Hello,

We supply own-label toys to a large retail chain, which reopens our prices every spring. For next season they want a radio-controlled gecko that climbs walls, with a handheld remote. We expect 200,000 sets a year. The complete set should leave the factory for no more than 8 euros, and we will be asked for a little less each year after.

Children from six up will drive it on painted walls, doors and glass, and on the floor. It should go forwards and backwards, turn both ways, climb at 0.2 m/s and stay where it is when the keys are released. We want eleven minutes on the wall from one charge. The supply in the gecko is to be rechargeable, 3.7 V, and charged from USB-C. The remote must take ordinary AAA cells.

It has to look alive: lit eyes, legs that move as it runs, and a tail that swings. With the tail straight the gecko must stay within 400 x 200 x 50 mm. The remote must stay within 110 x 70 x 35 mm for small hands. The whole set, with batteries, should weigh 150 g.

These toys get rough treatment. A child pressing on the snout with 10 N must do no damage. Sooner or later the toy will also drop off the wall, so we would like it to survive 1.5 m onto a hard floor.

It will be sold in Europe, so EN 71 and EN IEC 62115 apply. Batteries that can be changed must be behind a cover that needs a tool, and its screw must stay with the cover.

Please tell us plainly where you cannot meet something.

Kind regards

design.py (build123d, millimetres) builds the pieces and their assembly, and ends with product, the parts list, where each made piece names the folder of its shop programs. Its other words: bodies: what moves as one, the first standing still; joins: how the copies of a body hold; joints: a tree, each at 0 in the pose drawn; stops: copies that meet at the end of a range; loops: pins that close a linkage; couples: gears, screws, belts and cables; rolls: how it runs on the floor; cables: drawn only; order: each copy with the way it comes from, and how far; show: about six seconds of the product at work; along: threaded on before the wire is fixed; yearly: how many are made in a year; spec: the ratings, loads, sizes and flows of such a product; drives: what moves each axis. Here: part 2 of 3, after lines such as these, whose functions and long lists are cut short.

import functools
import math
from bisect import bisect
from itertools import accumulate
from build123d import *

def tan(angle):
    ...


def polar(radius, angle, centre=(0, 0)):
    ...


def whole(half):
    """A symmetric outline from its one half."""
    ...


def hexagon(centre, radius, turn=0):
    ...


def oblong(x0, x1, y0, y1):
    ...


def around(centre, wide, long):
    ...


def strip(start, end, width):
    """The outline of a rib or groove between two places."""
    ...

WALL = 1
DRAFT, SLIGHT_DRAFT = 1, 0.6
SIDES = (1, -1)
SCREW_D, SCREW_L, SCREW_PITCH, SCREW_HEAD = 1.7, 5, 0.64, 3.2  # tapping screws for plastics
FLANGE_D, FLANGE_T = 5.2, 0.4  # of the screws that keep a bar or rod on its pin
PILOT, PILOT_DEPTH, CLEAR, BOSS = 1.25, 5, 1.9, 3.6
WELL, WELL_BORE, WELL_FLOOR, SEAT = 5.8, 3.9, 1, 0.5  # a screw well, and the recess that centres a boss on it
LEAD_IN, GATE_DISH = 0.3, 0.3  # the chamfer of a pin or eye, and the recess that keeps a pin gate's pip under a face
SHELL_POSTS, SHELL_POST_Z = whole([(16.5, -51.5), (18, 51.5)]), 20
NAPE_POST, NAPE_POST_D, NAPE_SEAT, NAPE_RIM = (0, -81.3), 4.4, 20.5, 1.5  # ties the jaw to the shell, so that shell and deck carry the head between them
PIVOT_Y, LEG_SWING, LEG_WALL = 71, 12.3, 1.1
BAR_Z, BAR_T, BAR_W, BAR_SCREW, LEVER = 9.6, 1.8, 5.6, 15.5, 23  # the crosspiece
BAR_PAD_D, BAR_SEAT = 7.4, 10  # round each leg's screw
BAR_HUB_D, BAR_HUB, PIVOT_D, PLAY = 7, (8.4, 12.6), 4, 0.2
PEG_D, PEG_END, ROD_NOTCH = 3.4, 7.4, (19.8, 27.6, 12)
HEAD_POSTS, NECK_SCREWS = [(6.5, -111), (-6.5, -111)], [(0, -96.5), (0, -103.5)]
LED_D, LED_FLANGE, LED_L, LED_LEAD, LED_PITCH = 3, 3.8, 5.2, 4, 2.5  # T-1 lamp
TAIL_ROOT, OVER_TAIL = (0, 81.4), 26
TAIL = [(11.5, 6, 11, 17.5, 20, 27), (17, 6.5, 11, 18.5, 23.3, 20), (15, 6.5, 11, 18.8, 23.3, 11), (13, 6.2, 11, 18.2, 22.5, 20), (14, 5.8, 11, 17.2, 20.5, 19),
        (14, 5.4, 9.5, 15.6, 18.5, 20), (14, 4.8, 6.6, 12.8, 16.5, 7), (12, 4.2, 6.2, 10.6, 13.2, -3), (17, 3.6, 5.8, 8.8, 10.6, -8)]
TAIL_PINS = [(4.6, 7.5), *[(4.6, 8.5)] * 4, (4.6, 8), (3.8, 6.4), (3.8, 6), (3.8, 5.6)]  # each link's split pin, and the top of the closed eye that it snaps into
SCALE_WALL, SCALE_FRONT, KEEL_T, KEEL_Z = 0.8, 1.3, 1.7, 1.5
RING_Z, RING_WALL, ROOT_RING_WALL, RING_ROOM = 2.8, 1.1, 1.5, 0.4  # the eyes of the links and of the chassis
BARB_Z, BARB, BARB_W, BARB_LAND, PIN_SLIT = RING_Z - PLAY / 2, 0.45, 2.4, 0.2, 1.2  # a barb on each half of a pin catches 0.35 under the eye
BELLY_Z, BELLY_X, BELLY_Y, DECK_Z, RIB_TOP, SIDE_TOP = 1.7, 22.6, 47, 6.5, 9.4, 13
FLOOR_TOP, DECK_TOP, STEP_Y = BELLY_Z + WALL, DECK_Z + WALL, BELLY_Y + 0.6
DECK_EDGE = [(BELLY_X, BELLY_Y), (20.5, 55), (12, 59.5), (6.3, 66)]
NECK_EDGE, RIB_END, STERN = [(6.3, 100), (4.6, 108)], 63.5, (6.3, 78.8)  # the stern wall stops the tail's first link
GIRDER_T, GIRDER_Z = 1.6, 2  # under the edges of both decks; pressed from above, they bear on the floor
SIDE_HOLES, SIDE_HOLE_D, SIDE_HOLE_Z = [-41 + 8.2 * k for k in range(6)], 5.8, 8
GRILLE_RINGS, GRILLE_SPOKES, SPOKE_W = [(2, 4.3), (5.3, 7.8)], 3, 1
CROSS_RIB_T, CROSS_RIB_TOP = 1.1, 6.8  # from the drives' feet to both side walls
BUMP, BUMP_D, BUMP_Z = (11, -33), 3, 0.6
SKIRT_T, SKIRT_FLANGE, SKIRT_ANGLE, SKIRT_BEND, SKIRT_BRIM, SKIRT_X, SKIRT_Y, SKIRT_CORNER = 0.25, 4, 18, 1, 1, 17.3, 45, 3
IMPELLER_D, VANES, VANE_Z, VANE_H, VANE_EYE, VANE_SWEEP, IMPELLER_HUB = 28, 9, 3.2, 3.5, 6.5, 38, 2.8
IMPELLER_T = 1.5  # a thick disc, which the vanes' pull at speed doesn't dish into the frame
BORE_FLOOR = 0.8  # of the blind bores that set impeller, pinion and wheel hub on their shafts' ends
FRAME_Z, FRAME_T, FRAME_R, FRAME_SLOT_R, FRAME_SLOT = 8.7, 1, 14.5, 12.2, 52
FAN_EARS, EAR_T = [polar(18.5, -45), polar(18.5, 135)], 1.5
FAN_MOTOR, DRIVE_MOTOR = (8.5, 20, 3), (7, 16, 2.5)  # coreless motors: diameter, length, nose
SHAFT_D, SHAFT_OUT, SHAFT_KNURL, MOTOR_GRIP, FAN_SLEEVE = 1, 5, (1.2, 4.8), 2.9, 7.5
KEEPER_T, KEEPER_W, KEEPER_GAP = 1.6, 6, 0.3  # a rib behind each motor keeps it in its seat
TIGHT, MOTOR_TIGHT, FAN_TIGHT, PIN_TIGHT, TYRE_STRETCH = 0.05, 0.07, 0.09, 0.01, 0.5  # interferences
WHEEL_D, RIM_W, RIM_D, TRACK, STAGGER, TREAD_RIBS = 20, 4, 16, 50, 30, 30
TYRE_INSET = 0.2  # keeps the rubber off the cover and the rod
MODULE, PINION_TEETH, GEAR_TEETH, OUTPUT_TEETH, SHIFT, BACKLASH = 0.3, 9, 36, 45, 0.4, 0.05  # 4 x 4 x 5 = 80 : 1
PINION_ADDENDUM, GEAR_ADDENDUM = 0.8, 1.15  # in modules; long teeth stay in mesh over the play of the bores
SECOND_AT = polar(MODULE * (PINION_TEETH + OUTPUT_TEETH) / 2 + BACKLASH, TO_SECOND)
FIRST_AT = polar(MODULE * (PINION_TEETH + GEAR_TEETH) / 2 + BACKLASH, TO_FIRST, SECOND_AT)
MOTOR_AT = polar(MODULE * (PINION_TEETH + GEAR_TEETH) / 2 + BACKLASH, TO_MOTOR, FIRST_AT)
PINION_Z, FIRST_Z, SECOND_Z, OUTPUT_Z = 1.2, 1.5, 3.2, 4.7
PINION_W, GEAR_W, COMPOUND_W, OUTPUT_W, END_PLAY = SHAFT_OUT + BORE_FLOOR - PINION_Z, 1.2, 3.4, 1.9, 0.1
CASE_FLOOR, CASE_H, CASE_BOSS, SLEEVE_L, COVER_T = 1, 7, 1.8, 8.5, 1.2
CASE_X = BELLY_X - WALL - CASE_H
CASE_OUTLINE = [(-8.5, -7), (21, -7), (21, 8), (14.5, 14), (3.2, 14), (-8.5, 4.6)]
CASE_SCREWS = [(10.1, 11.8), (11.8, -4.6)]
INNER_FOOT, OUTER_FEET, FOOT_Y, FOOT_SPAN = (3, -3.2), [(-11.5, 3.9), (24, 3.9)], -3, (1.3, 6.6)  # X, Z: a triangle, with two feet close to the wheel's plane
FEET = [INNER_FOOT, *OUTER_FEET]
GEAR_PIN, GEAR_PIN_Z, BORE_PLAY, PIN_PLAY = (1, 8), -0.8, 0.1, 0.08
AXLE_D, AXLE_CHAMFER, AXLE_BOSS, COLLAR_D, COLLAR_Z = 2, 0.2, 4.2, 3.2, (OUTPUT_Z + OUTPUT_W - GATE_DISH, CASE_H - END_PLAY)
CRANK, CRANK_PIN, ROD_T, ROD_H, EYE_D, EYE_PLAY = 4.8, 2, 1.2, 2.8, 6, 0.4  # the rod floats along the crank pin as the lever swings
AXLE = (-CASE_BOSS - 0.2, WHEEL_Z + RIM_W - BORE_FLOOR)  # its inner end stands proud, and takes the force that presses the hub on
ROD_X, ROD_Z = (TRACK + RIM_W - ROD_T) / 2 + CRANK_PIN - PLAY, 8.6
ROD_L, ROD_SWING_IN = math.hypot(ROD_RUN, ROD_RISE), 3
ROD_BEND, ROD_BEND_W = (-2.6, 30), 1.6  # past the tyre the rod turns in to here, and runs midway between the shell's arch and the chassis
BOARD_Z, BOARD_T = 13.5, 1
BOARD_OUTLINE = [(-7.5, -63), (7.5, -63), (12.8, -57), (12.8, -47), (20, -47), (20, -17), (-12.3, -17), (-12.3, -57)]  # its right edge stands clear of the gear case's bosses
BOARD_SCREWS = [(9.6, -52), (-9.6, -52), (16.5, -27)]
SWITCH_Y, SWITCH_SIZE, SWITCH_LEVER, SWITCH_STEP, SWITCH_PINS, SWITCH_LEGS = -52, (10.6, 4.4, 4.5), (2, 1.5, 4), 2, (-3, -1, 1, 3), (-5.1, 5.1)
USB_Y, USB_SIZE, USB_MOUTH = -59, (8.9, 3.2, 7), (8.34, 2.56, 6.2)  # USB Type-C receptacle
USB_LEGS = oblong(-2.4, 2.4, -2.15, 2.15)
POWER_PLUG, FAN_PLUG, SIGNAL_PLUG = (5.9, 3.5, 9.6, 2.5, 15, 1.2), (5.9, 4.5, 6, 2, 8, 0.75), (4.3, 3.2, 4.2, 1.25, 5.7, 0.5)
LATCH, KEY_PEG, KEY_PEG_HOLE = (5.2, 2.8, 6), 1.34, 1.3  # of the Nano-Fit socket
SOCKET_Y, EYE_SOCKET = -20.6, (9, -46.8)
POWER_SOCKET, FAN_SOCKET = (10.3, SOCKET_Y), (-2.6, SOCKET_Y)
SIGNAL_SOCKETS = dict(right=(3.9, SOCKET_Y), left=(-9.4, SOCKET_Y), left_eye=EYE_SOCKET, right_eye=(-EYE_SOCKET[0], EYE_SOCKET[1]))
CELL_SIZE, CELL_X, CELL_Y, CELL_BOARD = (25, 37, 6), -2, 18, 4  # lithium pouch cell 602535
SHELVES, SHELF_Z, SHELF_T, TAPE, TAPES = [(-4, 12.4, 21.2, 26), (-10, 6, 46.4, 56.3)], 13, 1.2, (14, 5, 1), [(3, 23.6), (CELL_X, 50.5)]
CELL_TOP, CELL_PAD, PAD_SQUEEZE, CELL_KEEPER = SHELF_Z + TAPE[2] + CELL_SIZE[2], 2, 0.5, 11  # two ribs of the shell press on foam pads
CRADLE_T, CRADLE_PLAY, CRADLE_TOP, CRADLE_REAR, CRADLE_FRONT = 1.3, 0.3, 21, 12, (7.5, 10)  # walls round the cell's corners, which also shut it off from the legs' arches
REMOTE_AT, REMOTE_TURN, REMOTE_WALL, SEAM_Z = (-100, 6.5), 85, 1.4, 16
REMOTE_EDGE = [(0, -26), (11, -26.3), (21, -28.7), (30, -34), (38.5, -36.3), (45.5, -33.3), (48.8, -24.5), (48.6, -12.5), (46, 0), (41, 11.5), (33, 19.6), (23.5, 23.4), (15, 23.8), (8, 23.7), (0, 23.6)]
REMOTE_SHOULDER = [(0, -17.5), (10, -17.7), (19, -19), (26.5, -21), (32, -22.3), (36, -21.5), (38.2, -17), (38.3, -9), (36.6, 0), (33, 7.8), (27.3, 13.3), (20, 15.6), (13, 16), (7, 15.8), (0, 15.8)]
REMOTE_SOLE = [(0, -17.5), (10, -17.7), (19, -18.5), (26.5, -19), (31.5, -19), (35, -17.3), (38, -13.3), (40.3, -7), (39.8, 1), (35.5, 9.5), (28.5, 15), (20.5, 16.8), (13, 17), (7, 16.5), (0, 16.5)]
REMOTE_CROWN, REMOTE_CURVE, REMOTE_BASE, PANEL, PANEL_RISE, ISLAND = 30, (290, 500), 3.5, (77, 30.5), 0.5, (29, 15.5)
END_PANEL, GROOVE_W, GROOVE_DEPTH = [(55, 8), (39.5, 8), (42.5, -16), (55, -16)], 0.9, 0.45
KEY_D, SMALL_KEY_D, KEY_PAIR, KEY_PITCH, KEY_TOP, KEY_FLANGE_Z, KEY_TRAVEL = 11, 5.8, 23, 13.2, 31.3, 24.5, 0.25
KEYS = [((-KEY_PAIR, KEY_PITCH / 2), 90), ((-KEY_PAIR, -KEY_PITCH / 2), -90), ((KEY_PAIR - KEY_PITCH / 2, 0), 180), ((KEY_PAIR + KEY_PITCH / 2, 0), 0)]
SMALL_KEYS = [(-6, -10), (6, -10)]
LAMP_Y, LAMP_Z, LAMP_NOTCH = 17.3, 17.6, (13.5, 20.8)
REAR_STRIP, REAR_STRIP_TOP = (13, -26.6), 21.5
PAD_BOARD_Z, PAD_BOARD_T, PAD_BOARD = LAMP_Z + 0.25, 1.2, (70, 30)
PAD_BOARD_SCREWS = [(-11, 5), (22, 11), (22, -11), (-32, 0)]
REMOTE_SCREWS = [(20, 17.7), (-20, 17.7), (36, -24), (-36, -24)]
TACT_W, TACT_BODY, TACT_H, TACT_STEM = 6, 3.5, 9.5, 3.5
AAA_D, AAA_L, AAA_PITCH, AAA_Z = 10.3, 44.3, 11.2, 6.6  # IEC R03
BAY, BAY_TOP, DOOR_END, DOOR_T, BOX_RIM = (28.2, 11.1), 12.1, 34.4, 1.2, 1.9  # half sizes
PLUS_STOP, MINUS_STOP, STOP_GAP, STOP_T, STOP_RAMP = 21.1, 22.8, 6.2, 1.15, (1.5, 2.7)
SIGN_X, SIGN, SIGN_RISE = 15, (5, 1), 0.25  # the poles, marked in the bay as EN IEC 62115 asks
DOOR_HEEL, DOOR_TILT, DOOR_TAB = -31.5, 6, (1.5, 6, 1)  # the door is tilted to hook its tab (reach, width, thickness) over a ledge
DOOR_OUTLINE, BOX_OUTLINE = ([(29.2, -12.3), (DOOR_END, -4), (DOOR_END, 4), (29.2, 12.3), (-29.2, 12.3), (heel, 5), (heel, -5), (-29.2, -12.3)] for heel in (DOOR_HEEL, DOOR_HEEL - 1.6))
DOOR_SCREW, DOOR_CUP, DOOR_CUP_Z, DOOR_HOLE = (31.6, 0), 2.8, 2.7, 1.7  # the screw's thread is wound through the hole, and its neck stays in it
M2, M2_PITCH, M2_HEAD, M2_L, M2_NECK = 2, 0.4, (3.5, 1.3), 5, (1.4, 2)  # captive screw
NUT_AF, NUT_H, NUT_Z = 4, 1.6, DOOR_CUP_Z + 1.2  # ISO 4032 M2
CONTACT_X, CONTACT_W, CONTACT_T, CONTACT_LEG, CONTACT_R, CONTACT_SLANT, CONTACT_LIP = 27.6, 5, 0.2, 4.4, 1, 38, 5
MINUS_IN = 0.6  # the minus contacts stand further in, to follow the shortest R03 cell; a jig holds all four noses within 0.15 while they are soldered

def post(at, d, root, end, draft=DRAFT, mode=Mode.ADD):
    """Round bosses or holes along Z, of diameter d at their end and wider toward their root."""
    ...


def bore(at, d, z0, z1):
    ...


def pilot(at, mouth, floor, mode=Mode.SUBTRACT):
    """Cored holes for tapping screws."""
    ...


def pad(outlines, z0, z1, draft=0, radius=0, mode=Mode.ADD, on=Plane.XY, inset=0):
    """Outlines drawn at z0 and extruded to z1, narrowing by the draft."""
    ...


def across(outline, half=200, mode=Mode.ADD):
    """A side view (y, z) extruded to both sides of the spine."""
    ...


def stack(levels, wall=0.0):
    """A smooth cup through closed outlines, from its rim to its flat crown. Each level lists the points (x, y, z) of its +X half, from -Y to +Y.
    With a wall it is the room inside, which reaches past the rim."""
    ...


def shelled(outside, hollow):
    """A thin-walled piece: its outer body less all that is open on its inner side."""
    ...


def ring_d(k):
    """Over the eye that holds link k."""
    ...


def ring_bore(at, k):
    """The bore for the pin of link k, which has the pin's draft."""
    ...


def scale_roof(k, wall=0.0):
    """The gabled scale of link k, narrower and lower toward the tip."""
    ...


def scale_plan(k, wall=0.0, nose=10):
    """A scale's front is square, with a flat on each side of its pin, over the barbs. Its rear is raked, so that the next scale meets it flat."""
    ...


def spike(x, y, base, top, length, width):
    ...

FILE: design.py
def tail_link(k):
    """A scale on a keel, with a split pin at its nose and an eye at its rear, whose front half rises into the scale."""
    (length, half, eaves, ridge, tip, _), (pin, shoulder) = TAIL[k], TAIL_PINS[k]
    last, middle, shoulder = k == len(TAIL) - 1, length / 2 + 0.3, shoulder + PLAY / 2
    with BuildPart() as hollow:
        add(scale_roof(k, SCALE_WALL))
        scale_plan(k, SCALE_WALL)
    with BuildPart() as room:
        add(scale_roof(k, SCALE_WALL / 2))
        pad([oblong(0, 2 * length, -10, 10)], 0, eaves)
    with BuildPart() as bones:
        pad([oblong(SCALE_FRONT + 0.3, length - (0.5 if last else ring_d(k + 1) / 2 - 0.4), -KEEL_T / 2, KEEL_T / 2)], ridge, KEEL_Z, DRAFT / 2)
        post([(0, 0)], ring_d(k) + 2 * RING_ROOM, 0, shoulder, DRAFT / 2, Mode.SUBTRACT)
        if half > 4.5 and length > 12:
            pad([oblong(middle - 0.5, middle + 0.5, -0.36 * half, 0.36 * half)], ridge, KEEL_Z + 2, DRAFT / 2)
        if not last:
            post([(length, 0)], ring_d(k + 1), ridge, RING_Z, DRAFT / 2)
        add(room.part, mode=Mode.INTERSECT)
    with BuildPart() as link:
        add(scale_roof(k))
        for x, drop in ((5, 0), (12.5, 0.8)) if last else ((middle, 0),):
            spike(x, 0, ridge - 1.6 - drop / 2, tip - drop, 5.5 if last else length - 5.8, 2.2)
        for side in SIDES[:2 * (half > 4)]:
            spike(middle, side * 0.52 * half, ridge - 2.2, ridge + 0.9, 4, 1.7)
        add(hollow.part, mode=Mode.SUBTRACT)
        add(bones.part)
        with BuildSketch(Plane.XZ):
            waist, top = pin / 2 + (eaves - BARB_Z) * tan(DRAFT / 2), ridge - 0.9
            Polygon((0, KEEL_Z), (pin / 2 - 0.3, KEEL_Z), (pin / 2, BARB_Z), (waist, eaves), (waist - (top - eaves) * tan(DRAFT / 2), top), (0, top), align=None)
        revolve(axis=Axis.Z)
        scale_plan(k)
        with BuildPart():
            with BuildSketch(Plane.XZ):
                Polygon((0, KEEL_Z), (pin / 2 - 0.1, KEEL_Z), (pin / 2 + BARB, BARB_Z - BARB_LAND), (pin / 2 + BARB, BARB_Z), (0, BARB_Z), align=None)
            revolve(axis=Axis.Z)
            pad([oblong(-BARB_W / 2, BARB_W / 2, -pin, pin)], 0, BARB_Z, mode=Mode.INTERSECT)
        pad([oblong(-pin, pin / 2 + RING_ROOM, -PIN_SLIT / 2, PIN_SLIT / 2)], KEEL_Z, shoulder, DRAFT / 2, mode=Mode.SUBTRACT)
        if not last:
            post([(length, 0)], ring_d(k + 1), TAIL_PINS[k + 1][1], RING_Z, DRAFT / 2)
            ring_bore((length, 0), k + 1)
    return link.part


def make_tail_link_1():
    return tail_link(0)


def make_tail_link_2():
    return tail_link(1)


def make_tail_link_3():
    return tail_link(2)


def make_tail_link_4():
    return tail_link(3)


def make_tail_link_5():
    return tail_link(4)


def make_tail_link_6():
    return tail_link(5)


def make_tail_link_7():
    return tail_link(6)


def make_tail_link_8():
    return tail_link(7)


def make_tail_link_9():
    return tail_link(8)


# ---------------------------------------------------------------- remote
def remote_body(wall=0.0, top=True):
    """One half: a quarter round from the seam to the shoulder, then a face that is gently crowned on the top and flat on the bottom."""
    seam = SEAM_Z + (-0.6 if top else 0.6)

    def face(x, y):
        return REMOTE_CROWN - x * x / (2 * REMOTE_CURVE[0]) - y * y / (2 * REMOTE_CURVE[1]) if top else REMOTE_BASE

    levels = []
    for rise, inward in ((0, 0), (0.3, 0.06), (0.57, 0.2), (0.78, 0.42), (0.92, 0.7), (0.985 if top else 1, 1)):
        outline = [(a + (c - a) * inward, b + (d - b) * inward) for (a, b), (c, d) in zip(REMOTE_EDGE, REMOTE_SHOULDER if top else REMOTE_SOLE)]
        levels.append([(x, y, seam + (face(x, y) - seam) * rise) for x, y in outline])
    if top:
        levels += [[(x * f, y * f, face(x * f, y * f)) for x, y in REMOTE_SHOULDER] for f in (0.86, 0.68, 0.48, 0.28)]
        levels.append([(x * 0.1, y * 0.1, REMOTE_CROWN) for x, y in REMOTE_SHOULDER])
    return stack(levels, wall)


def lamp_notch(top, wall=0.0):
    """The square notch in the front edge, which widens away from the seam."""
    way, reach = 1 if top else -1, 16
    pad([oblong(-LAMP_NOTCH[0], LAMP_NOTCH[0], LAMP_NOTCH[1], 40)], SEAM_Z + way * reach, SEAM_Z - way * 2, DRAFT, mode=Mode.SUBTRACT, inset=-reach * tan(DRAFT) - wall)


def end_grooves(top):
    """The groove round the panel at each end."""
    with BuildPart() as grooves:
        with BuildSketch(Plane.XY.offset(SEAM_Z + (-2 if top else 2))) as line:
            Polygon(*END_PANEL, align=None)
            fillet(line.vertices(), 1.5)
            offset(line.sketch, amount=-GROOVE_W, mode=Mode.SUBTRACT)
            mirror(about=Plane.YZ)
        extrude(amount=20 if top else -20)
        add(remote_body(GROOVE_DEPTH, top), mode=Mode.SUBTRACT)
    return grooves.part


@functools.cache
def remote_top_outside():
    with BuildPart() as panel:
        with BuildSketch(Plane.XY.offset(SEAM_Z + 5)):
            SlotOverall(*PANEL)
        extrude(amount=15)
        add(Pos(0, 0, PANEL_RISE) * remote_body(), mode=Mode.INTERSECT)
    with BuildPart() as islands:
        with BuildSketch(Plane.XY.offset(SEAM_Z + 6)):
            with Locations(Location((-KEY_PAIR, 0), 90), Location((KEY_PAIR, 0))):
                SlotOverall(*ISLAND)
        extrude(amount=15)
        add(Pos(0, 0, 2 * PANEL_RISE) * remote_body(), mode=Mode.INTERSECT)
    with BuildPart() as outside:
        add(remote_body())
        add(end_grooves(True), mode=Mode.SUBTRACT)
        lamp_notch(True)
        pad([oblong(-REAR_STRIP[0], REAR_STRIP[0], REAR_STRIP[1], REAR_STRIP[1] + 4)], SEAM_Z - 0.3, REAR_STRIP_TOP, 3, 0.8)
        add(panel.part)
        add(islands.part)
        post([at for at, _ in KEYS], KEY_D + 0.5, KEY_TOP + 4, KEY_FLANGE_Z - 2, DRAFT / 2, Mode.SUBTRACT)
        post(SMALL_KEYS, SMALL_KEY_D + 0.5, KEY_TOP + 4, KEY_FLANGE_Z - 2, DRAFT / 2, Mode.SUBTRACT)
    return outside.part


@functools.cache
def remote_top_hollow():
    with BuildPart() as hollow:
        add(remote_body(REMOTE_WALL))
        lamp_notch(True, REMOTE_WALL)
        pad([oblong(-100, 100, -100, 100)], -50, SEAM_Z)
        with BuildSketch(Plane.XZ.offset(-LAMP_Y)):  # the lamp looks out here
            with Locations((0, LAMP_Z - 3)):
                SlotCenterToCenter(6, LED_D + 0.2, rotation=90)
        extrude(amount=-10)
        post(REMOTE_SCREWS, BOSS, REMOTE_CROWN + 1, SEAM_Z - SEAT, SLIGHT_DRAFT, mode=Mode.SUBTRACT)
        post(PAD_BOARD_SCREWS, BOSS, REMOTE_CROWN + 1, PAD_BOARD_Z + PAD_BOARD_T, SLIGHT_DRAFT, mode=Mode.SUBTRACT)
        pilot(REMOTE_SCREWS, SEAM_Z - 1, SEAM_Z + PILOT_DEPTH + 1, Mode.ADD)
        pilot(PAD_BOARD_SCREWS, PAD_BOARD_Z, PAD_BOARD_Z + PAD_BOARD_T + PILOT_DEPTH + 1, Mode.ADD)
    return hollow.part


def make_remote_top():
    return shelled(remote_top_outside(), remote_top_hollow())


def cell_stops():
    """The ribs at both ends of one cell, with ramps that lead it in, and its signs on the bay's floor. Its plus end is at +X."""
    y, foot = AAA_PITCH / 2, DOOR_T + PLAY / 2
    with BuildPart() as stops:
        for end, face in zip(SIDES, (PLUS_STOP, MINUS_STOP)):
            with BuildPart():
                pad([oblong(end * face, end * (BAY[0] + 0.8), y + side * STOP_GAP / 2, y + side * (STOP_GAP / 2 + STOP_T)) for side in SIDES], BAY_TOP, foot, DRAFT / 2)
                pad([[(end * face, foot), (end * (face + STOP_RAMP[0]), foot), (end * face, foot + STOP_RAMP[1])]], 0, -2 * y, mode=Mode.SUBTRACT, on=Plane.XZ)
        rim = oblong(-SIGN_X - SIGN[0], SIGN_X + SIGN[0], y - 4.4, y + 4.4)
        pad([rim], BAY_TOP, BAY_TOP - SIGN_RISE)
        pad([rim], BAY_TOP, BAY_TOP - SIGN_RISE, mode=Mode.SUBTRACT, inset=0.8)
        pad([around((SIGN_X, y), *SIGN), around((SIGN_X, y), *SIGN[::-1]), around((-SIGN_X, y), *SIGN)], BAY_TOP, BAY_TOP - SIGN_RISE)
    return stops.part


@functools.cache
def remote_bottom_outside():
    with BuildPart() as outside:
        add(remote_body(top=False))
        add(end_grooves(False), mode=Mode.SUBTRACT)
        lamp_notch(False)
        pad([BOX_OUTLINE], 9, 0, 3, 1.3, inset=-BOX_RIM)
        pad([DOOR_OUTLINE], -1, DOOR_T, radius=1.3, mode=Mode.SUBTRACT, inset=-PLAY)
        pad([oblong(-BAY[0] - 0.2, BAY[0] + 0.2, -BAY[1] - 0.2, BAY[1] + 0.2)], 0, BAY_TOP, DRAFT, mode=Mode.SUBTRACT)  # two AAA cells
        pad([oblong(side * (PLUS_STOP + 0.1), side * (BAY[0] - 0.1), y - STOP_GAP / 2, y + STOP_GAP / 2) for side in SIDES for y in (AAA_PITCH / 2, -AAA_PITCH / 2)],
            BAY_TOP - 1, SEAM_Z, mode=Mode.SUBTRACT)
        with PolarLocations(0, 2):
            add(cell_stops())
        pad([oblong(BAY[0], DOOR_END + PLAY, -DOOR_CUP - PLAY, DOOR_CUP + PLAY), oblong(DOOR_HEEL - PLAY, -BAY[0], -DOOR_TAB[1] / 2 - PLAY, DOOR_TAB[1] / 2 + PLAY)], 0, DOOR_CUP_Z, mode=Mode.SUBTRACT)
        bore([DOOR_SCREW], M2 + PLAY, DOOR_CUP_Z, NUT_Z)
        post(REMOTE_SCREWS, WELL_BORE, 0, SEAM_Z - SEAT - WELL_FLOOR, DRAFT / 2, Mode.SUBTRACT)
        bore(REMOTE_SCREWS, CLEAR, 10, SEAM_Z)
    return outside.part


@functools.cache
def remote_bottom_hollow():
    pocket = hexagon(DOOR_SCREW, (NUT_AF - TIGHT) / math.sqrt(3), 30)
    with BuildPart() as hollow:
        add(remote_body(REMOTE_WALL, False))
        lamp_notch(False, REMOTE_WALL)
        pad([oblong(-100, 100, -100, 100)], SEAM_Z, 80)
        pad([oblong(-BAY[0] - REMOTE_WALL, BAY[0] + REMOTE_WALL, -BAY[1] - REMOTE_WALL, BAY[1] + REMOTE_WALL)], 0, BAY_TOP + 1.2, DRAFT, mode=Mode.SUBTRACT)
        post([DOOR_SCREW], NUT_AF + 2.8, 0, NUT_Z + NUT_H + 0.8, mode=Mode.SUBTRACT)
        pad([pocket], NUT_Z, NUT_Z + NUT_H + 1)
        pad([pocket], NUT_Z + NUT_H + 0.85, NUT_Z + NUT_H + 0.35, 25, inset=-0.25)
        pad([oblong(DOOR_HEEL - DOOR_TAB[0] - 2 * PLAY, DOOR_HEEL - PLAY, -DOOR_TAB[1] / 2 - PLAY, DOOR_TAB[1] / 2 + PLAY)], 7, DOOR_T - PLAY / 2, SLIGHT_DRAFT, inset=-0.1)  # over the door's ledge
        post(REMOTE_SCREWS, WELL + 0.2, 0, SEAM_Z, DRAFT / 2, Mode.SUBTRACT)
        post(REMOTE_SCREWS, BOSS + 0.2, SEAM_Z + 1, SEAM_Z - SEAT, 0)
    return hollow.part


def make_remote_bottom():
    return shelled(remote_bottom_outside(), remote_bottom_hollow())


def make_cell_door():
    with BuildPart() as door:
        pad([DOOR_OUTLINE], 0, DOOR_T, radius=1.3)
        pad([around(DOOR_SCREW, 2 * DOOR_CUP, 2 * DOOR_CUP)], DOOR_T, DOOR_CUP_Z)
        pad([oblong(DOOR_HEEL - DOOR_TAB[0], DOOR_HEEL + DOOR_T, -DOOR_TAB[1] / 2, DOOR_TAB[1] / 2)], DOOR_T, DOOR_T + DOOR_TAB[2])
        bore([DOOR_SCREW], M2_HEAD[0] + PLAY, 0, DOOR_CUP_Z - WELL_FLOOR)
        bore([DOOR_SCREW], DOOR_HOLE, 0, DOOR_CUP_Z)
    return door.part


def key(d):
    """A dished cap that is pressed on its switch's stem, with a flange under the housing."""
    stem = PAD_BOARD_Z + PAD_BOARD_T + TACT_H
    with BuildPart() as cap:
        with BuildSketch(Plane.XZ) as section:
            Polygon((0, KEY_FLANGE_Z), (d / 2 + 0.8, KEY_FLANGE_Z), (d / 2 + 0.8, KEY_FLANGE_Z + 1), (d / 2 + 0.1, KEY_FLANGE_Z + 1), (d / 2, KEY_TOP), (0.38 * d, KEY_TOP), (0.25 * d, KEY_TOP - 0.35), (0, KEY_TOP - 0.45), align=None)
            fillet(section.vertices().group_by(Axis.Y)[-1].sort_by(Axis.X)[-1], 0.5)
        revolve(axis=Axis.Z)
        if d > 8:
            post([(0, 0)], d - 2.2, KEY_FLANGE_Z, KEY_TOP - 1.8, mode=Mode.SUBTRACT)
            post([(0, 0)], TACT_STEM + 2, KEY_TOP - 1.5, KEY_FLANGE_Z + 0.5)
            pad([[polar(2.8, 120 * k) for k in range(3)]], KEY_TOP - 0.8, KEY_TOP, radius=0.4, mode=Mode.SUBTRACT)
        bore([(0, 0)], TACT_STEM - TIGHT, KEY_FLANGE_Z, stem)
        bore([(0, 0)], TACT_STEM - 1.2, stem, KEY_TOP - 1.9)
    return cap.part


def make_key():
    return key(KEY_D)


def make_small_key():
    return key(SMALL_KEY_D)


# ---------------------------------------------------------------- chassis
def half_turn(points):
    """The two drives, and all that belongs to them, are half a turn apart."""
    return points + [(-x, -y) for x, y in points]


DRIVE_FEET = half_turn([(CASE_X + z, STAGGER / 2 + x) for x, z in FEET])
FOOT_SEAT, EAR_SEAT = WHEEL_D / 2 + FOOT_Y + SEAT, FRAME_Z + SEAT
PIVOTS = half_turn([(0, PIVOT_Y)])
KEEPER_X, KEEPER_Y = CASE_X - DRIVE_MOTOR[1] - KEEPER_GAP, STAGGER / 2 + MOTOR_AT[0]
MOTOR_KEEPER = oblong(KEEPER_X - KEEPER_T, KEEPER_X, KEEPER_Y - KEEPER_W / 2, KEEPER_Y + KEEPER_W / 2)


def underside(lift=0.0):
    """The side view of all that lies under the belly and its two raised decks."""
    return whole([(0, BELLY_Z + lift), (BELLY_Y - lift, BELLY_Z + lift), (STEP_Y - lift, DECK_Z + lift), (200, DECK_Z + lift), (200, -50)])


def side_holes(side):
    return [(side * y, SIDE_HOLE_Z) for y in SIDE_HOLES]


def cross_ribs():
    """From the outer feet to their own wall, and from the inner and the far foot to the other wall, between its holes."""
    inner, near, far = DRIVE_FEET[:3]
    wall, gaps = BELLY_X - WALL / 2, [-(a + b) / 2 for a, b in zip(SIDE_HOLES, SIDE_HOLES[1:])]
    ribs = [strip(start, end, CROSS_RIB_T) for start, end in ((near, (wall, near[1])), (far, (wall, far[1])), (far, (-wall, gaps[0])), (inner, (-wall, gaps[2])))]
    return ribs + [[(-x, -y) for x, y in rib] for rib in ribs]


def cradle():
    """The walls round the cell's rear end and its right front corner; a fence on the front shelf keeps it off the left drive."""
    left, right = (CELL_X + side * (CELL_SIZE[0] / 2 + CRADLE_PLAY) for side in SIDES)
    front, rear = CELL_Y - CRADLE_PLAY, CELL_Y + CELL_SIZE[1] + CRADLE_PLAY
    x0, x1, y0, y1 = right - CRADLE_T, left + CRADLE_T, front - CRADLE_T, rear + CRADLE_T
    pad([oblong(x0, x1, rear, y1), oblong(x0, right, y1 - CRADLE_REAR, y1), oblong(left, x1, y1 - CRADLE_REAR, y1)], BELLY_Z + 0.5, CRADLE_TOP, DRAFT / 2)
    pad([oblong(x0, x0 + CRADLE_FRONT[0], y0, front), oblong(x0, right, y0, y0 + CRADLE_FRONT[1])], BELLY_Z + 0.5, CRADLE_TOP, DRAFT / 2)
    pad([oblong(left, x1, SHELVES[0][2] + 0.6, SHELVES[0][3] - 0.6)], SHELF_Z, CELL_TOP - 1, DRAFT / 2)


def make_chassis():
    plan = whole([(x, -y) for x, y in reversed(DECK_EDGE + NECK_EDGE)] + DECK_EDGE + [STERN])
    sides = whole([(-RIB_END - 2, DECK_TOP), (-RIB_END, RIB_TOP), (-BELLY_Y - 2, RIB_TOP), (2 - BELLY_Y, SIDE_TOP)])
    skyline = [(-200, DECK_TOP), *sides, (STERN[1] - 3, DECK_TOP), (STERN[1] - 1.5, SIDE_TOP), (200, SIDE_TOP), (200, 0), (-200, 0)]
    with BuildPart() as girders:
        pad([plan], DECK_Z, GIRDER_Z, SLIGHT_DRAFT, inset=0.1)
        pad([plan], GIRDER_Z, DECK_Z, SLIGHT_DRAFT, mode=Mode.SUBTRACT, inset=0.1 + GIRDER_T)
        across(underside(), mode=Mode.INTERSECT)
    with BuildPart() as tray:
        pad([plan], SIDE_TOP + 1, BELLY_Z, DRAFT / 2, inset=WALL + 0.1)
        across(underside(WALL), mode=Mode.SUBTRACT)
    with BuildPart() as chassis:
        pad([plan], BELLY_Z, SIDE_TOP, DRAFT / 2)
        across(skyline, mode=Mode.INTERSECT)
        add(tray.part, mode=Mode.SUBTRACT)
        for side in SIDES:  # an opening for each drive, and lightening holes in the rest of the wall
            y0, y1 = (side * (STAGGER / 2 + x) for x in (CASE_OUTLINE[0][0] - 0.5, CASE_OUTLINE[1][0] + 0.5))
            pad([oblong(side * (BELLY_X - 2), side * (BELLY_X + 1), y0, y1)], SIDE_TOP + 1, FLOOR_TOP, DRAFT, mode=Mode.SUBTRACT)
            with BuildSketch(Plane.YZ.offset(side * BELLY_X)):
                with Locations(*side_holes(side)):
                    Circle(SIDE_HOLE_D / 2)
            extrude(amount=2, both=True, mode=Mode.SUBTRACT)
        pad([oblong(*shelf) for shelf in SHELVES], BELLY_Z + 0.5, SHELF_Z, DRAFT / 2, 1.5)
        post(SHELL_POSTS, WELL, DECK_Z, SHELL_POST_Z + SEAT, DRAFT / 2)
        cradle()
        post(DRIVE_FEET, BOSS, BELLY_Z, FOOT_SEAT)
        for rib in cross_ribs():
            pad([rib], BELLY_Z + 0.5, CROSS_RIB_TOP, DRAFT / 2)
        post(FAN_EARS, BOSS, BELLY_Z, EAR_SEAT)
        post(BOARD_SCREWS, BOSS, BELLY_Z, BOARD_Z)
        post(PIVOTS, BAR_HUB_D - 0.6, DECK_Z, BAR_HUB[0] - PLAY / 2)
        post(PIVOTS, PIVOT_D - 0.08, DECK_Z, BAR_HUB[1] + PLAY / 2, SLIGHT_DRAFT)
        pad([[(side * x, side * y) for x, y in MOTOR_KEEPER] for side in SIDES], BELLY_Z + 0.5, WHEEL_D / 2 + MOTOR_AT[1] - 1.8, SLIGHT_DRAFT)
        across(underside(), mode=Mode.SUBTRACT)
        add(girders.part)
        pad([oblong(x0, x1, y0 + 0.4 * (y1 > BELLY_Y), y1) for x0, x1, y0, y1 in SHELVES], BELLY_Z, SHELF_Z - SHELF_T, DRAFT / 2, mode=Mode.SUBTRACT, inset=WALL + 0.1)
        post(SHELL_POSTS, WELL_BORE, GIRDER_Z, SHELL_POST_Z - WELL_FLOOR, DRAFT / 2, Mode.SUBTRACT)
        bore(SHELL_POSTS, BOSS + 0.2, SHELL_POST_Z, SHELL_POST_Z + SEAT)
        bore(SHELL_POSTS + NECK_SCREWS, CLEAR, DECK_Z, SHELL_POST_Z)
        bore([NAPE_POST], WELL_BORE, DECK_Z, DECK_TOP)  # for the driver
        pilot(DRIVE_FEET, FOOT_SEAT, FLOOR_TOP)
        pilot(FAN_EARS, EAR_SEAT, FLOOR_TOP)
        pilot(BOARD_SCREWS, BOARD_Z, DECK_TOP)
        pilot(PIVOTS, BAR_HUB[1] + 1, DECK_TOP - 0.3)
        with BuildSketch(Plane.XY.offset(BELLY_Z)):  # the fan's inlet
            for inner, outer in reversed(GRILLE_RINGS):
                Circle(outer)
                Circle(inner, mode=Mode.SUBTRACT)
            for k in range(GRILLE_SPOKES):
                Rectangle(20, SPOKE_W, rotation=180 * k / GRILLE_SPOKES, mode=Mode.SUBTRACT)
        extrude(amount=WALL, mode=Mode.SUBTRACT)
        with BuildSketch(Plane.XY.offset(DECK_Z)):
            with Locations((0, SWITCH_Y)):
                Rectangle(SWITCH_LEVER[0] + 2 * SWITCH_STEP + 1, SWITCH_LEVER[1] + 1)
            with Locations((0, USB_Y)):
                SlotOverall(USB_SIZE[0] + 0.5, USB_SIZE[1] + 0.5)
        extrude(amount=WALL, mode=Mode.SUBTRACT)
        post(half_turn([BUMP]), BUMP_D - 1, BELLY_Z, BUMP_Z, 25)
        fillet(chassis.edges().group_by(Axis.Z)[0], 1)
        post([TAIL_ROOT], ring_d(0), TAIL_PINS[0][1], RING_Z, DRAFT / 2)
        ring_bore(TAIL_ROOT, 0)
    return chassis.part


SKIRT_WINDOW = oblong(SKIRT_FLANGE - SKIRT_X, SKIRT_X - SKIRT_FLANGE, SKIRT_FLANGE - SKIRT_Y, SKIRT_Y - SKIRT_FLANGE)


def skirt_form(cloth):
    """The hot form that splays the skirt's lip and brim, with so much cloth on it."""
    outline, reach = oblong(-SKIRT_X, SKIRT_X, -SKIRT_Y, SKIRT_Y), (BELLY_Z - SKIRT_T) / tan(SKIRT_ANGLE) + SKIRT_BRIM
    with BuildPart() as form:
        pad([outline], BELLY_Z - SKIRT_T + cloth, cloth, SKIRT_ANGLE - 90, SKIRT_CORNER, inset=-cloth * tan(SKIRT_ANGLE / 2))
        fillet(form.edges().group_by(Axis.Z)[-1], SKIRT_BEND + cloth)
        pad([outline], cloth, -SKIRT_FLANGE, radius=SKIRT_CORNER, inset=-reach)
    return form.part


def make_skirt():
    with BuildPart() as skirt:
        add(skirt_form(SKIRT_T))
        add(skirt_form(0), mode=Mode.SUBTRACT)
        pad([SKIRT_WINDOW], 0, BELLY_Z, radius=SKIRT_CORNER, mode=Mode.SUBTRACT)
    return skirt.part


# ---------------------------------------------------------------- fan
FAN_MOTOR_Z = FRAME_Z + FRAME_T


def arcs(inner, outer, middles, angle):
    with BuildSketch() as sketch:
        Circle(outer)
        Circle(inner, mode=Mode.SUBTRACT)
        with BuildSketch(mode=Mode.INTERSECT):
            for middle in middles:
                Polygon(polar(1, middle), polar(2 * outer, middle - angle / 2), polar(2 * outer, middle + angle / 2), align=None)
    return sketch.sketch


def make_fan_frame():
    with BuildPart() as frame:
        post([(0, 0)], 2 * (FRAME_R + 1.1), FRAME_Z, FAN_MOTOR_Z, 0)
        extrude(Pos(0, 0, FRAME_Z) * arcs(FRAME_SLOT_R, FRAME_R, range(0, 360, 90), FRAME_SLOT), amount=FRAME_T, mode=Mode.SUBTRACT)
        extrude(Pos(0, 0, FRAME_Z) * arcs(FRAME_R, FRAME_R + 1.1, range(45, 360, 90), 85 - FRAME_SLOT), amount=FLOOR_TOP + 0.1 - FRAME_Z, taper=SLIGHT_DRAFT)
        with BuildSketch(Plane.XY.offset(FRAME_Z)):
            SlotCenterPoint((0, 0), FAN_EARS[0], WELL)
            Circle(FRAME_R, mode=Mode.SUBTRACT)
        extrude(amount=EAR_T)
        post([(0, 0)], FAN_MOTOR[0] + 2 * WALL + 0.1, FAN_MOTOR_Z, FAN_MOTOR_Z + FAN_SLEEVE, SLIGHT_DRAFT)
        seat((0, 0), FAN_MOTOR[0], FAN_MOTOR_Z, FAN_MOTOR_Z + FAN_SLEEVE, FAN_TIGHT, MOTOR_GRIP)
        bore([(0, 0)], FAN_MOTOR[2] + 0.4, FRAME_Z, FAN_MOTOR_Z)
        bore(FAN_EARS, BOSS + 0.2, FRAME_Z, EAR_SEAT)
        bore(FAN_EARS, CLEAR, FRAME_Z, FRAME_Z + EAR_T)
    return frame.part


def seat(at, d, floor, mouth, tight=TIGHT, grip=None, lead=LEAD_IN):
    """A press seat for a diameter d, with a lead-in at its mouth. A long one grips near its floor, and is drafted from there."""
    outward = math.copysign(1, mouth - floor)
    bore([at], d - tight, floor, mouth)
    if grip:
        post([at], d - tight, mouth, floor + outward * grip, SLIGHT_DRAFT, Mode.SUBTRACT)
    post([at], d - tight, mouth, mouth - outward * lead, 30, Mode.SUBTRACT)


def make_impeller():
    top = VANE_Z + VANE_H
    back = top + IMPELLER_T
    with BuildSketch(Plane.XY.offset(top)) as vane:
        SlotArc(Edge.make_three_point_arc(polar(VANE_EYE, 0), polar((VANE_EYE + IMPELLER_D / 2) / 2 - 0.5, -VANE_SWEEP * 0.6), polar(IMPELLER_D / 2 - 0.7, -VANE_SWEEP)), WALL + 0.1)
    with BuildPart() as impeller:
        post([(0, 0)], IMPELLER_D, top, back, 0)
        blade = extrude(vane.sketch, amount=VANE_H, dir=(0, 0, -1), taper=SLIGHT_DRAFT, mode=Mode.PRIVATE)
        with PolarLocations(0, VANES):
            add(blade)
        post([(0, 0)], IMPELLER_HUB, top, FAN_MOTOR_Z - SHAFT_OUT - BORE_FLOOR, 20)
        bore([(0, 0)], 2 * IMPELLER_HUB, back - GATE_DISH, back)
        seat((0, 0), SHAFT_D + TIGHT, FAN_MOTOR_Z - SHAFT_OUT, back - GATE_DISH)
    return impeller.part


# ---------------------------------------------------------------- wheel drive
def teeth(count, z0, z1):
    """Involute teeth of 20 degrees; pinions are shifted out and wheels in."""
    shift, addendum = (SHIFT, PINION_ADDENDUM) if count == PINION_TEETH else (-SHIFT, GEAR_ADDENDUM)
    pitch = MODULE * count / 2
    base, root, tip = pitch * math.cos(math.radians(20)), pitch + MODULE * (shift - 1.25), pitch + MODULE * (shift + addendum)

    def half_angle(radius):
        roll = math.acos(min(base / radius, 1))
        return math.degrees((math.pi / 2 + 2 * shift * tan(20) - 0.05) / count + tan(20) - math.radians(20) - math.tan(roll) + roll)

    radii = (root, (max(base, root) + tip) / 2, tip)
    flanks = []
    for angle in (360 * k / count for k in range(count)):
        up, down = ([polar(r, angle + side * half_angle(r)) for r in radii] for side in (-1, 1))
        flanks += [Edge.make_three_point_arc(*up), Edge.make_line(up[-1], down[-1]), Edge.make_three_point_arc(*down[::-1]),
                   Edge.make_line(down[0], polar(root, angle + 360 / count - half_angle(root)))]
    extrude(Pos(0, 0, z0) * Face(Wire(flanks)), amount=z1 - z0, dir=(0, 0, 1))

def make_pinion():
    with BuildPart() as pinion:
        teeth(PINION_TEETH, 0, PINION_W)
        seat((0, 0), SHAFT_D + TIGHT, PINION_W - BORE_FLOOR, 0)
    return pinion.part


def make_compound_gear():
    with BuildPart() as gear:
        teeth(GEAR_TEETH, 0, GEAR_W)
        teeth(PINION_TEETH, GEAR_W, COMPOUND_W)
        bore([(0, 0)], MODULE * GEAR_TEETH - 3, 0, GATE_DISH)
        post([(0, 0)], 3, 0, GATE_DISH, 0)
        bore([(0, 0)], GEAR_PIN[0] + PIN_PLAY, 0, COMPOUND_W)
    return gear.part


def make_output_gear():
    with BuildPart() as gear:
        teeth(OUTPUT_TEETH, OUTPUT_Z, OUTPUT_Z + OUTPUT_W)
        post([(0, 0)], AXLE_BOSS, OUTPUT_Z, CASE_FLOOR + END_PLAY)
        bore([(0, 0)], MODULE * OUTPUT_TEETH - 3, COLLAR_Z[0], CASE_H)
        seat((0, 0), AXLE_D, 0, COLLAR_Z[0])
    return gear.part


def make_axle():
    with BuildPart() as axle:
        post([(0, 0)], AXLE_D, *AXLE, 0)
        chamfer(axle.edges().filter_by(GeomType.CIRCLE), AXLE_CHAMFER)
        post([(0, 0)], COLLAR_D, *COLLAR_Z, 0)  # the output gear is pressed up to it
    return axle.part


FOOT_HOLES = Plane((0, FOOT_Y, 0), x_dir=(-1, 0, 0), z_dir=(0, 1, 0))


def foot_holes(reach=0.0):
    """The screw hole and the boss's recess in each foot."""
    with BuildPart() as holes:
        post([(-x, z) for x, z in FEET], CLEAR, 0, EAR_T, 0)
        post([(-x, z) for x, z in FEET], BOSS + 0.2, -reach, SEAT, 0)
    return FOOT_HOLES * holes.part


def outer_feet(rise):
    """Their outlines, each from its end wall of the case; at the wall they are so much higher."""
    ends = [(wall - math.copysign(WALL / 2, x), x + math.copysign(WELL / 2, x)) for (wall, _), (x, _) in zip(CASE_OUTLINE, OUTER_FEET)]
    return [[(wall, FOOT_Y - 0.03), (end, FOOT_Y - 0.03), (end, FOOT_Y + EAR_T + 0.03), (wall, FOOT_Y + EAR_T + 0.03 + rise)] for wall, end in ends]


def make_gear_case():
    wheel_r = MODULE * (GEAR_TEETH / 2 + GEAR_ADDENDUM - SHIFT)
    with BuildPart() as case:
        pad([CASE_OUTLINE], 0, CASE_H, SLIGHT_DRAFT, 2.5)
        pad(outer_feet(0), *FOOT_SPAN, SLIGHT_DRAFT)
        pad(outer_feet(5), FOOT_SPAN[0], FOOT_SPAN[0] + 0.9)
        pad([CASE_OUTLINE], CASE_H, CASE_FLOOR, SLIGHT_DRAFT, 2.5, Mode.SUBTRACT, inset=WALL + 0.1)
        pad([oblong(-4.6, 4.6, -8, -5)], CASE_H, CASE_FLOOR, DRAFT, mode=Mode.SUBTRACT)  # the output gear runs close over the belly
        post(CASE_SCREWS, BOSS, CASE_FLOOR, CASE_H, SLIGHT_DRAFT)
        post([FIRST_AT], 3, CASE_FLOOR, FIRST_Z - END_PLAY)
        post([SECOND_AT], 3, CASE_FLOOR, SECOND_Z - END_PLAY)
        bore([FIRST_AT], 2 * wheel_r + 0.5, FIRST_Z - END_PLAY, SECOND_Z)
        post([FIRST_AT, SECOND_AT], 3.4, 0, -CASE_BOSS)
        post([(0, 0)], AXLE_BOSS - 0.3, 0, -CASE_BOSS)
        post([MOTOR_AT], DRIVE_MOTOR[0] + 2 * WALL + 0.1, 0, -SLEEVE_L, SLIGHT_DRAFT)
        pad([oblong(INNER_FOOT[0] - WELL / 2, INNER_FOOT[0] + WELL / 2, FOOT_Y - 0.07, FOOT_Y + EAR_T + 0.03)], 0, INNER_FOOT[1] - WELL / 2, SLIGHT_DRAFT)
        add(foot_holes(1), mode=Mode.SUBTRACT)
        seat(MOTOR_AT, DRIVE_MOTOR[0], 0, -SLEEVE_L, MOTOR_TIGHT, MOTOR_GRIP)
        bore([MOTOR_AT], 3.9, 0, CASE_FLOOR)
        seat((0, 0), AXLE_D, -CASE_BOSS - SEAT, CASE_FLOOR, -BORE_PLAY)
        seat(FIRST_AT, GEAR_PIN[0], GEAR_PIN_Z, FIRST_Z - END_PLAY, PIN_TIGHT)
        seat(SECOND_AT, GEAR_PIN[0], GEAR_PIN_Z, SECOND_Z - END_PLAY, PIN_TIGHT)
        pilot(CASE_SCREWS, CASE_H, CASE_FLOOR)
    return case.part


def make_gear_cover():
    with BuildPart() as cover:
        pad([CASE_OUTLINE], CASE_H, CASE_H + COVER_T, radius=2.5)
        post([FIRST_AT], 3, CASE_H, FIRST_Z + COMPOUND_W + END_PLAY, 0)
        post([SECOND_AT], 3, CASE_H, SECOND_Z + COMPOUND_W + END_PLAY, 0)
        bore([FIRST_AT, SECOND_AT], GEAR_PIN[0] + BORE_PLAY / 2, 0, GEAR_PIN_Z + GEAR_PIN[1] + 0.05)  # the two pins locate the cover, which shuts them in
        bore([(0, 0)], AXLE_D + BORE_PLAY, CASE_H, CASE_H + COVER_T)
        bore(CASE_SCREWS, CLEAR, CASE_H, CASE_H + COVER_T)
    return cover.part


BEAD, BEAD_W = 0.4, 1.2  # the rib on the rim that keeps the tyre


def make_wheel_hub():
    with BuildPart() as hub:
        post([(0, 0)], RIM_D, 0, RIM_W, 0)
        post([(0, 0)], RIM_D + 2 * BEAD, (RIM_W - BEAD_W) / 2, (RIM_W + BEAD_W) / 2, 0)
        bore([(0, 0)], RIM_D - 2, 0, RIM_W - 1)
        post([(0, 0)], AXLE_BOSS + 0.2, 0, RIM_W, 0)
        post([(0, -CRANK)], PEG_D, 0, RIM_W + CRANK_PIN, 0)
        chamfer(hub.edges().group_by(Axis.Z)[-1], LEAD_IN)
        pad([oblong(-0.8, 0.8, -RIM_D / 2 + 0.5, 0)], 0, RIM_W - 0.5)
        seat((0, 0), AXLE_D, RIM_W - BORE_FLOOR, 0)
        pilot([(0, -CRANK)], RIM_W + CRANK_PIN, 0)
    return hub.part


def make_tyre():
    with BuildPart() as tyre:
        with BuildSketch(Plane.XY.offset(TYRE_INSET)):
            Circle(WHEEL_D / 2)
            with PolarLocations(WHEEL_D / 2, TREAD_RIBS):
                Circle(0.35, mode=Mode.SUBTRACT)
        extrude(amount=RIM_W - 2 * TYRE_INSET)
        bore([(0, 0)], RIM_D - TYRE_STRETCH, 0, RIM_W)
        bore([(0, 0)], RIM_D + 2 * BEAD - TYRE_STRETCH / 2, (RIM_W - BEAD_W) / 2, (RIM_W + BEAD_W) / 2)
    return tyre.part


def rod_eye(reach):
    """The hole for the crank pin, with a lead-in on the wheel's side, from where it reaches so far."""
    radius = (PEG_D + PLAY) / 2
    with BuildPart() as hole:
        with BuildSketch():
            Polygon((-reach, 0), (ROD_T / 2, 0), (ROD_T / 2, radius), (LEAD_IN - ROD_T / 2, radius), (-ROD_T / 2, radius + LEAD_IN), (-reach, radius + LEAD_IN), align=None)
        revolve(axis=Axis.X)
    return hole.part


def make_link_rod():
    end, knee, half = (LEVER - ROD_X, ROD_L), 15, ROD_T / 2
    outer, inner = ((ROD_BEND[0] + side * ROD_BEND_W / 2, ROD_BEND[1]) for side in SIDES)
    with BuildPart() as rod:
        pad([[(half, 2), (half, knee), outer, (end[0] + 1.1, ROD_L - 2), (end[0] - 1.1, ROD_L - 2), inner, (-half, knee), (-half, 2)]], -ROD_H / 2, ROD_H / 2)
        across([(0, -ROD_H / 2), (ROD_L - 18, -ROD_H / 2), (ROD_L - 6, -half), (ROD_L, -half), (ROD_L, half), (ROD_L - 6, half), (ROD_L - 18, ROD_H / 2), (0, ROD_H / 2)], mode=Mode.INTERSECT)
        Cylinder(EYE_D / 2, ROD_T, rotation=(0, 90, 0))
        post([end], EYE_D, -half, half, 0)
        bore([end], PEG_D + EYE_PLAY, -ROD_H, ROD_H)
        post([end], PEG_D + EYE_PLAY, half, half - LEAD_IN, 45, Mode.SUBTRACT)
        add(rod_eye(ROD_T), mode=Mode.SUBTRACT)
    return rod.part


def make_crosspiece():
    with BuildPart() as bar:
        with BuildSketch(Plane.XY.offset(BAR_Z)):
            SlotCenterToCenter(2 * LEVER, BAR_W)
        extrude(amount=BAR_T)
        pad([oblong(-BAR_SCREW, BAR_SCREW, -BAR_W / 2, BAR_W / 2)], BAR_HUB[0], BAR_Z)
        post(half_turn([(BAR_SCREW, 0)]), BAR_PAD_D, BAR_HUB[0], BAR_Z + BAR_T, 0)
        post([(0, 0)], BAR_HUB_D, *BAR_HUB, 0)
        bore(half_turn([(BAR_SCREW, 0)]), SCREW_HEAD + 0.3, BAR_HUB[0], BAR_SEAT)
        bore([(0, 0)], PIVOT_D + PLAY, *BAR_HUB)
        post([(0, 0)], PIVOT_D + PLAY, BAR_HUB[0], BAR_HUB[0] + 0.3, 45, Mode.SUBTRACT)
        bore(half_turn([(BAR_SCREW, 0)]), CLEAR, *BAR_HUB)
        bore(half_turn([(LEVER, 0)]), PEG_D + 0.1, *BAR_HUB)
    return bar.part


# ---------------------------------------------------------------- boards and contacts
PIN_HOLE, LEG_HOLE, USB_HOLE, SCREW_HOLE, CONTACT_SLOT = 0.9, 1.5, 0.7, 2, (1, 4.7)
CONTACTS = [(side * (CONTACT_X if side == y else CONTACT_X - MINUS_IN), y * AAA_PITCH / 2) for side in SIDES for y in SIDES]


def make_main_board():
    with BuildPart() as board:
        pad([BOARD_OUTLINE], 0, BOARD_T, radius=1)
        bore(BOARD_SCREWS, SCREW_HOLE, 0, BOARD_T)
        bore([(x, SWITCH_Y) for x in SWITCH_PINS], PIN_HOLE, 0, BOARD_T)
        bore([(x, SWITCH_Y) for x in SWITCH_LEGS], LEG_HOLE, 0, BOARD_T)
        bore([(x, USB_Y + y) for x, y in USB_LEGS], USB_HOLE, 0, BOARD_T)
        for sockets, size in (([POWER_SOCKET], POWER_PLUG), ([FAN_SOCKET], FAN_PLUG), (SIGNAL_SOCKETS.values(), SIGNAL_PLUG)):
            bore([(x + side * size[3] / 2, y) for x, y in sockets for side in SIDES], size[5], 0, BOARD_T)
        bore([(POWER_SOCKET[0], SOCKET_Y + KEY_PEG)], KEY_PEG_HOLE, 0, BOARD_T)
    return board.part


def make_remote_board():
    with BuildPart() as board:
        with BuildSketch():
            RectangleRounded(*PAD_BOARD, 3)
        extrude(amount=PAD_BOARD_T)
        bore(PAD_BOARD_SCREWS, SCREW_HOLE, 0, PAD_BOARD_T)
        with BuildSketch():
            with Locations(*CONTACTS):
                SlotOverall(*CONTACT_SLOT[::-1], rotation=90)
        extrude(amount=PAD_BOARD_T, mode=Mode.SUBTRACT)
    return board.part


CONTACT_TOP, CONTACT_MID = PAD_BOARD_Z + PAD_BOARD_T + 1, CONTACT_R + CONTACT_T / 2
CONTACT_REACH = CONTACT_X - AAA_L / 2 - CONTACT_T / 2 + CONTACT_MID * (1 / math.cos(math.radians(CONTACT_SLANT)) - 1)
CONTACT_KNEE = AAA_Z + CONTACT_REACH / tan(CONTACT_SLANT)


def make_cell_contact():
    """A leaf that hangs from the remote's board and presses on a cell's end: free, its nose stands 0.75 further in."""
    nose = (-CONTACT_REACH, AAA_Z)
    with BuildPart() as contact:
        with BuildSketch(Plane.XZ):
            with BuildLine():
                FilletPolyline((0, CONTACT_TOP), (0, CONTACT_KNEE), nose, polar(CONTACT_LIP, CONTACT_SLANT - 90, nose), radius=CONTACT_MID)
            trace(line_width=CONTACT_T)
        extrude(amount=CONTACT_W / 2, both=True)
        pad([oblong(-1, 1, side * CONTACT_LEG / 2, side * CONTACT_W) for side in SIDES], PAD_BOARD_Z, CONTACT_TOP + 1, mode=Mode.SUBTRACT)
    return contact.part


# ---------------------------------------------------------------- bought parts
def screw(head):
    with BuildPart() as part:
        with BuildSketch(Plane.XZ):
            Polygon((0, -SCREW_L), (0.15, -SCREW_L), (SCREW_D / 2, 1.36 - SCREW_L), (SCREW_D / 2, 0), *head, (0, head[-1][1]), align=None)
        revolve(axis=Axis.Z)
        pad([oblong(-0.9, 0.9, -0.2, 0.2), oblong(-0.2, 0.2, -0.9, 0.9)], head[-1][1] - 0.7, head[-1][1], mode=Mode.SUBTRACT)
    return part.part


def make_screw():
    return screw([(SCREW_HEAD / 2, 0), (SCREW_HEAD / 2, 0.8), (1.1, 1.4)])


def make_flanged_screw():
    return screw([(FLANGE_D / 2, 0), (FLANGE_D / 2, FLANGE_T), (SCREW_HEAD / 2, FLANGE_T), (1.1, 1)])


def make_door_screw():
    with BuildPart() as part:
        post([(0, 0)], M2_HEAD[0], 0, M2_HEAD[1], 0)
        fillet(part.edges().group_by(Axis.Z)[-1], 0.6)
        post([(0, 0)], M2_NECK[0], 0, -M2_NECK[1], 0)
        post([(0, 0)], M2, -M2_NECK[1], -M2_L, 0)
        chamfer(part.edges().group_by(Axis.Z)[0], M2_PITCH / 2)
        pad([oblong(-1, 1, -0.2, 0.2), oblong(-0.2, 0.2, -1, 1)], M2_HEAD[1] - 0.8, M2_HEAD[1], mode=Mode.SUBTRACT)
    return part.part


def make_door_nut():
    with BuildPart() as nut:
        pad([hexagon((0, 0), NUT_AF / math.sqrt(3))], 0, NUT_H)
        bore([(0, 0)], M2, 0, NUT_H)
    return nut.part


def make_gear_pin():
    with BuildPart() as pin:
        post([(0, 0)], GEAR_PIN[0], 0, GEAR_PIN[1], 0)
        chamfer(pin.edges().filter_by(GeomType.CIRCLE), 0.1)
    return pin.part


def motor_can(d, length, nose):
    with BuildPart() as can:
        post([(0, 0)], d, -length, 0, 0)
        fillet(can.edges().group_by(Axis.Z)[-1], 0.4)
        post([(0, 0)], nose, 0, 0.5, 0)
        bore([(0, 0)], d - 1, -length, 0.4 - length)
        bore([(0, 0)], SHAFT_D + 0.06, 2 - length, 0.5)
    return can.part


def motor_shaft(d, length, nose):
    with BuildPart() as shaft:
        post([(0, 0)], SHAFT_D, 3 - length, SHAFT_OUT, 0)
        chamfer(shaft.edges().group_by(Axis.Z)[-1], 0.1)
        post([(0, 0)], SHAFT_D + TIGHT, *SHAFT_KNURL, 0)  # the knurl, drawn plain over its crests
    return shaft.part


def make_fan_motor():
    return motor_can(*FAN_MOTOR)


def make_fan_motor_shaft():
    return motor_shaft(*FAN_MOTOR)


def make_drive_motor():
    return motor_can(*DRIVE_MOTOR)


def make_drive_motor_shaft():
    return motor_shaft(*DRIVE_MOTOR)


def make_lithium_cell():
    wide, long, thick = CELL_SIZE
    with BuildPart() as cell:
        pad([oblong(-wide / 2, wide / 2, CELL_BOARD, long)], 0, thick)
        fillet(cell.edges().filter_by(Axis.Y), 0.3 * thick)
        pad([oblong(0.75 - wide / 2, wide / 2 - 0.75, 0, CELL_BOARD)], 0.1 * thick, 0.9 * thick)  # the taped protection board
    return cell.part


def make_foam_tape():
    with BuildPart() as tape:
        Box(*TAPE, align=(Align.CENTER, Align.CENTER, Align.MIN))
    return tape.part


def make_cell_pad():
    with BuildPart() as foam:
        Box(*TAPE[:2], CELL_PAD, align=(Align.CENTER, Align.CENTER, Align.MIN))
    return foam.part


def make_lamp():
    with BuildPart() as lamp:
        post([(0, 0)], LED_D, 1, LED_L, 0)
        fillet(lamp.edges().group_by(Axis.Z)[-1], LED_D / 2 - 0.1)
        post([(0, 0)], LED_FLANGE, 0, 1, 0)
        pad([oblong(side * (LED_PITCH / 2 - 0.25), side * (LED_PITCH / 2 + 0.25), -0.25, 0.25) for side in SIDES], 0, -LED_LEAD)
    return lamp.part


def make_mode_switch():
    long, wide, high = SWITCH_SIZE
    with BuildPart() as switch:
        pad([oblong(-long / 2, long / 2, -wide / 2, wide / 2)], 0, high)
        with Locations((0, 0, high)):
            Box(SWITCH_LEVER[0] + 2 * SWITCH_STEP + 0.02, SWITCH_LEVER[1] + 0.2, 2, mode=Mode.SUBTRACT)
        pad([oblong(x - 0.3, x + 0.3, -0.2, 0.2) for x in SWITCH_PINS] + [oblong(x - 0.15, x + 0.15, -0.55, 0.55) for x in SWITCH_LEGS], 0, -3)
    return switch.part


def make_mode_lever():
    with BuildPart() as lever:
        with Locations((-SWITCH_STEP, 0, SWITCH_SIZE[2] - 0.95)):
            Box(*SWITCH_LEVER[:2], SWITCH_LEVER[2] + 0.95, align=(Align.CENTER, Align.CENTER, Align.MIN))
    return lever.part


def make_charging_socket():
    with BuildPart() as socket:
        with BuildSketch():
            SlotOverall(*USB_SIZE[:2])
        extrude(amount=USB_SIZE[2])
        with BuildSketch(Plane.XY.offset(USB_SIZE[2])):
            SlotOverall(*USB_MOUTH[:2])
        extrude(amount=-USB_MOUTH[2], mode=Mode.SUBTRACT)
        pad([oblong(-3.35, 3.35, -0.35, 0.35)], 0, USB_SIZE[2] - 1.5)
    return socket.part


def plug_outline(long, wide):
    """The plug's body with its key."""
    return [oblong(0.5 - long / 2, long / 2 - 0.5, 0.5 - wide / 2, wide / 2 - 0.9), oblong(-0.6, 0.6, 0, wide / 2 - 0.3)]


def socket(long, wide, high, pitch, *_):
    with BuildPart() as header:
        pad([oblong(-long / 2, long / 2, -wide / 2, wide / 2)], 0, high)
        pad(plug_outline(long, wide), 1, high, mode=Mode.SUBTRACT)
        post([(side * pitch / 2, 0) for side in SIDES], pitch / 3.5, 0, -BOARD_T - 0.8, 0)
    return header.part


def plug(long, wide, high, pitch, mated, _):
    with BuildPart() as housing:
        pad(plug_outline(long + TIGHT, wide), 1, mated)
    return housing.part


def make_power_socket():
    with BuildPart() as header:
        add(socket(*POWER_PLUG))
        pad([oblong(-LATCH[0] / 2, LATCH[0] / 2, POWER_PLUG[1] / 2, POWER_PLUG[1] / 2 + LATCH[1])], POWER_PLUG[2] - LATCH[2], POWER_PLUG[2])
        post([(0, KEY_PEG)], KEY_PEG_HOLE - 0.2, 0.5, -BOARD_T - 0.5, 0)
    return header.part


def make_power_plug():
    return plug(*POWER_PLUG)


def make_fan_socket():
    return socket(*FAN_PLUG)


def make_fan_plug():
    return plug(*FAN_PLUG)


def make_lead_socket():
    return socket(*SIGNAL_PLUG)


def make_lead_plug():
    return plug(*SIGNAL_PLUG)


def make_key_switch():
    with BuildPart() as switch:
        pad([oblong(-TACT_W / 2, TACT_W / 2, -TACT_W / 2, TACT_W / 2)], 0, TACT_BODY)
        pad([oblong(-4.5, 4.5, y - 0.35, y + 0.35) for y in (-2.25, 2.25)], 0, 0.3)
        bore([(0, 0)], TACT_STEM + 0.2, TACT_BODY - 0.8 - KEY_TRAVEL, TACT_BODY)
    return switch.part


def make_key_stem():
    with BuildPart() as stem:
        post([(0, 0)], TACT_STEM, TACT_BODY - 0.8, TACT_H, 0)
        chamfer(stem.edges().group_by(Axis.Z)[-1], 0.15)
    return stem.part
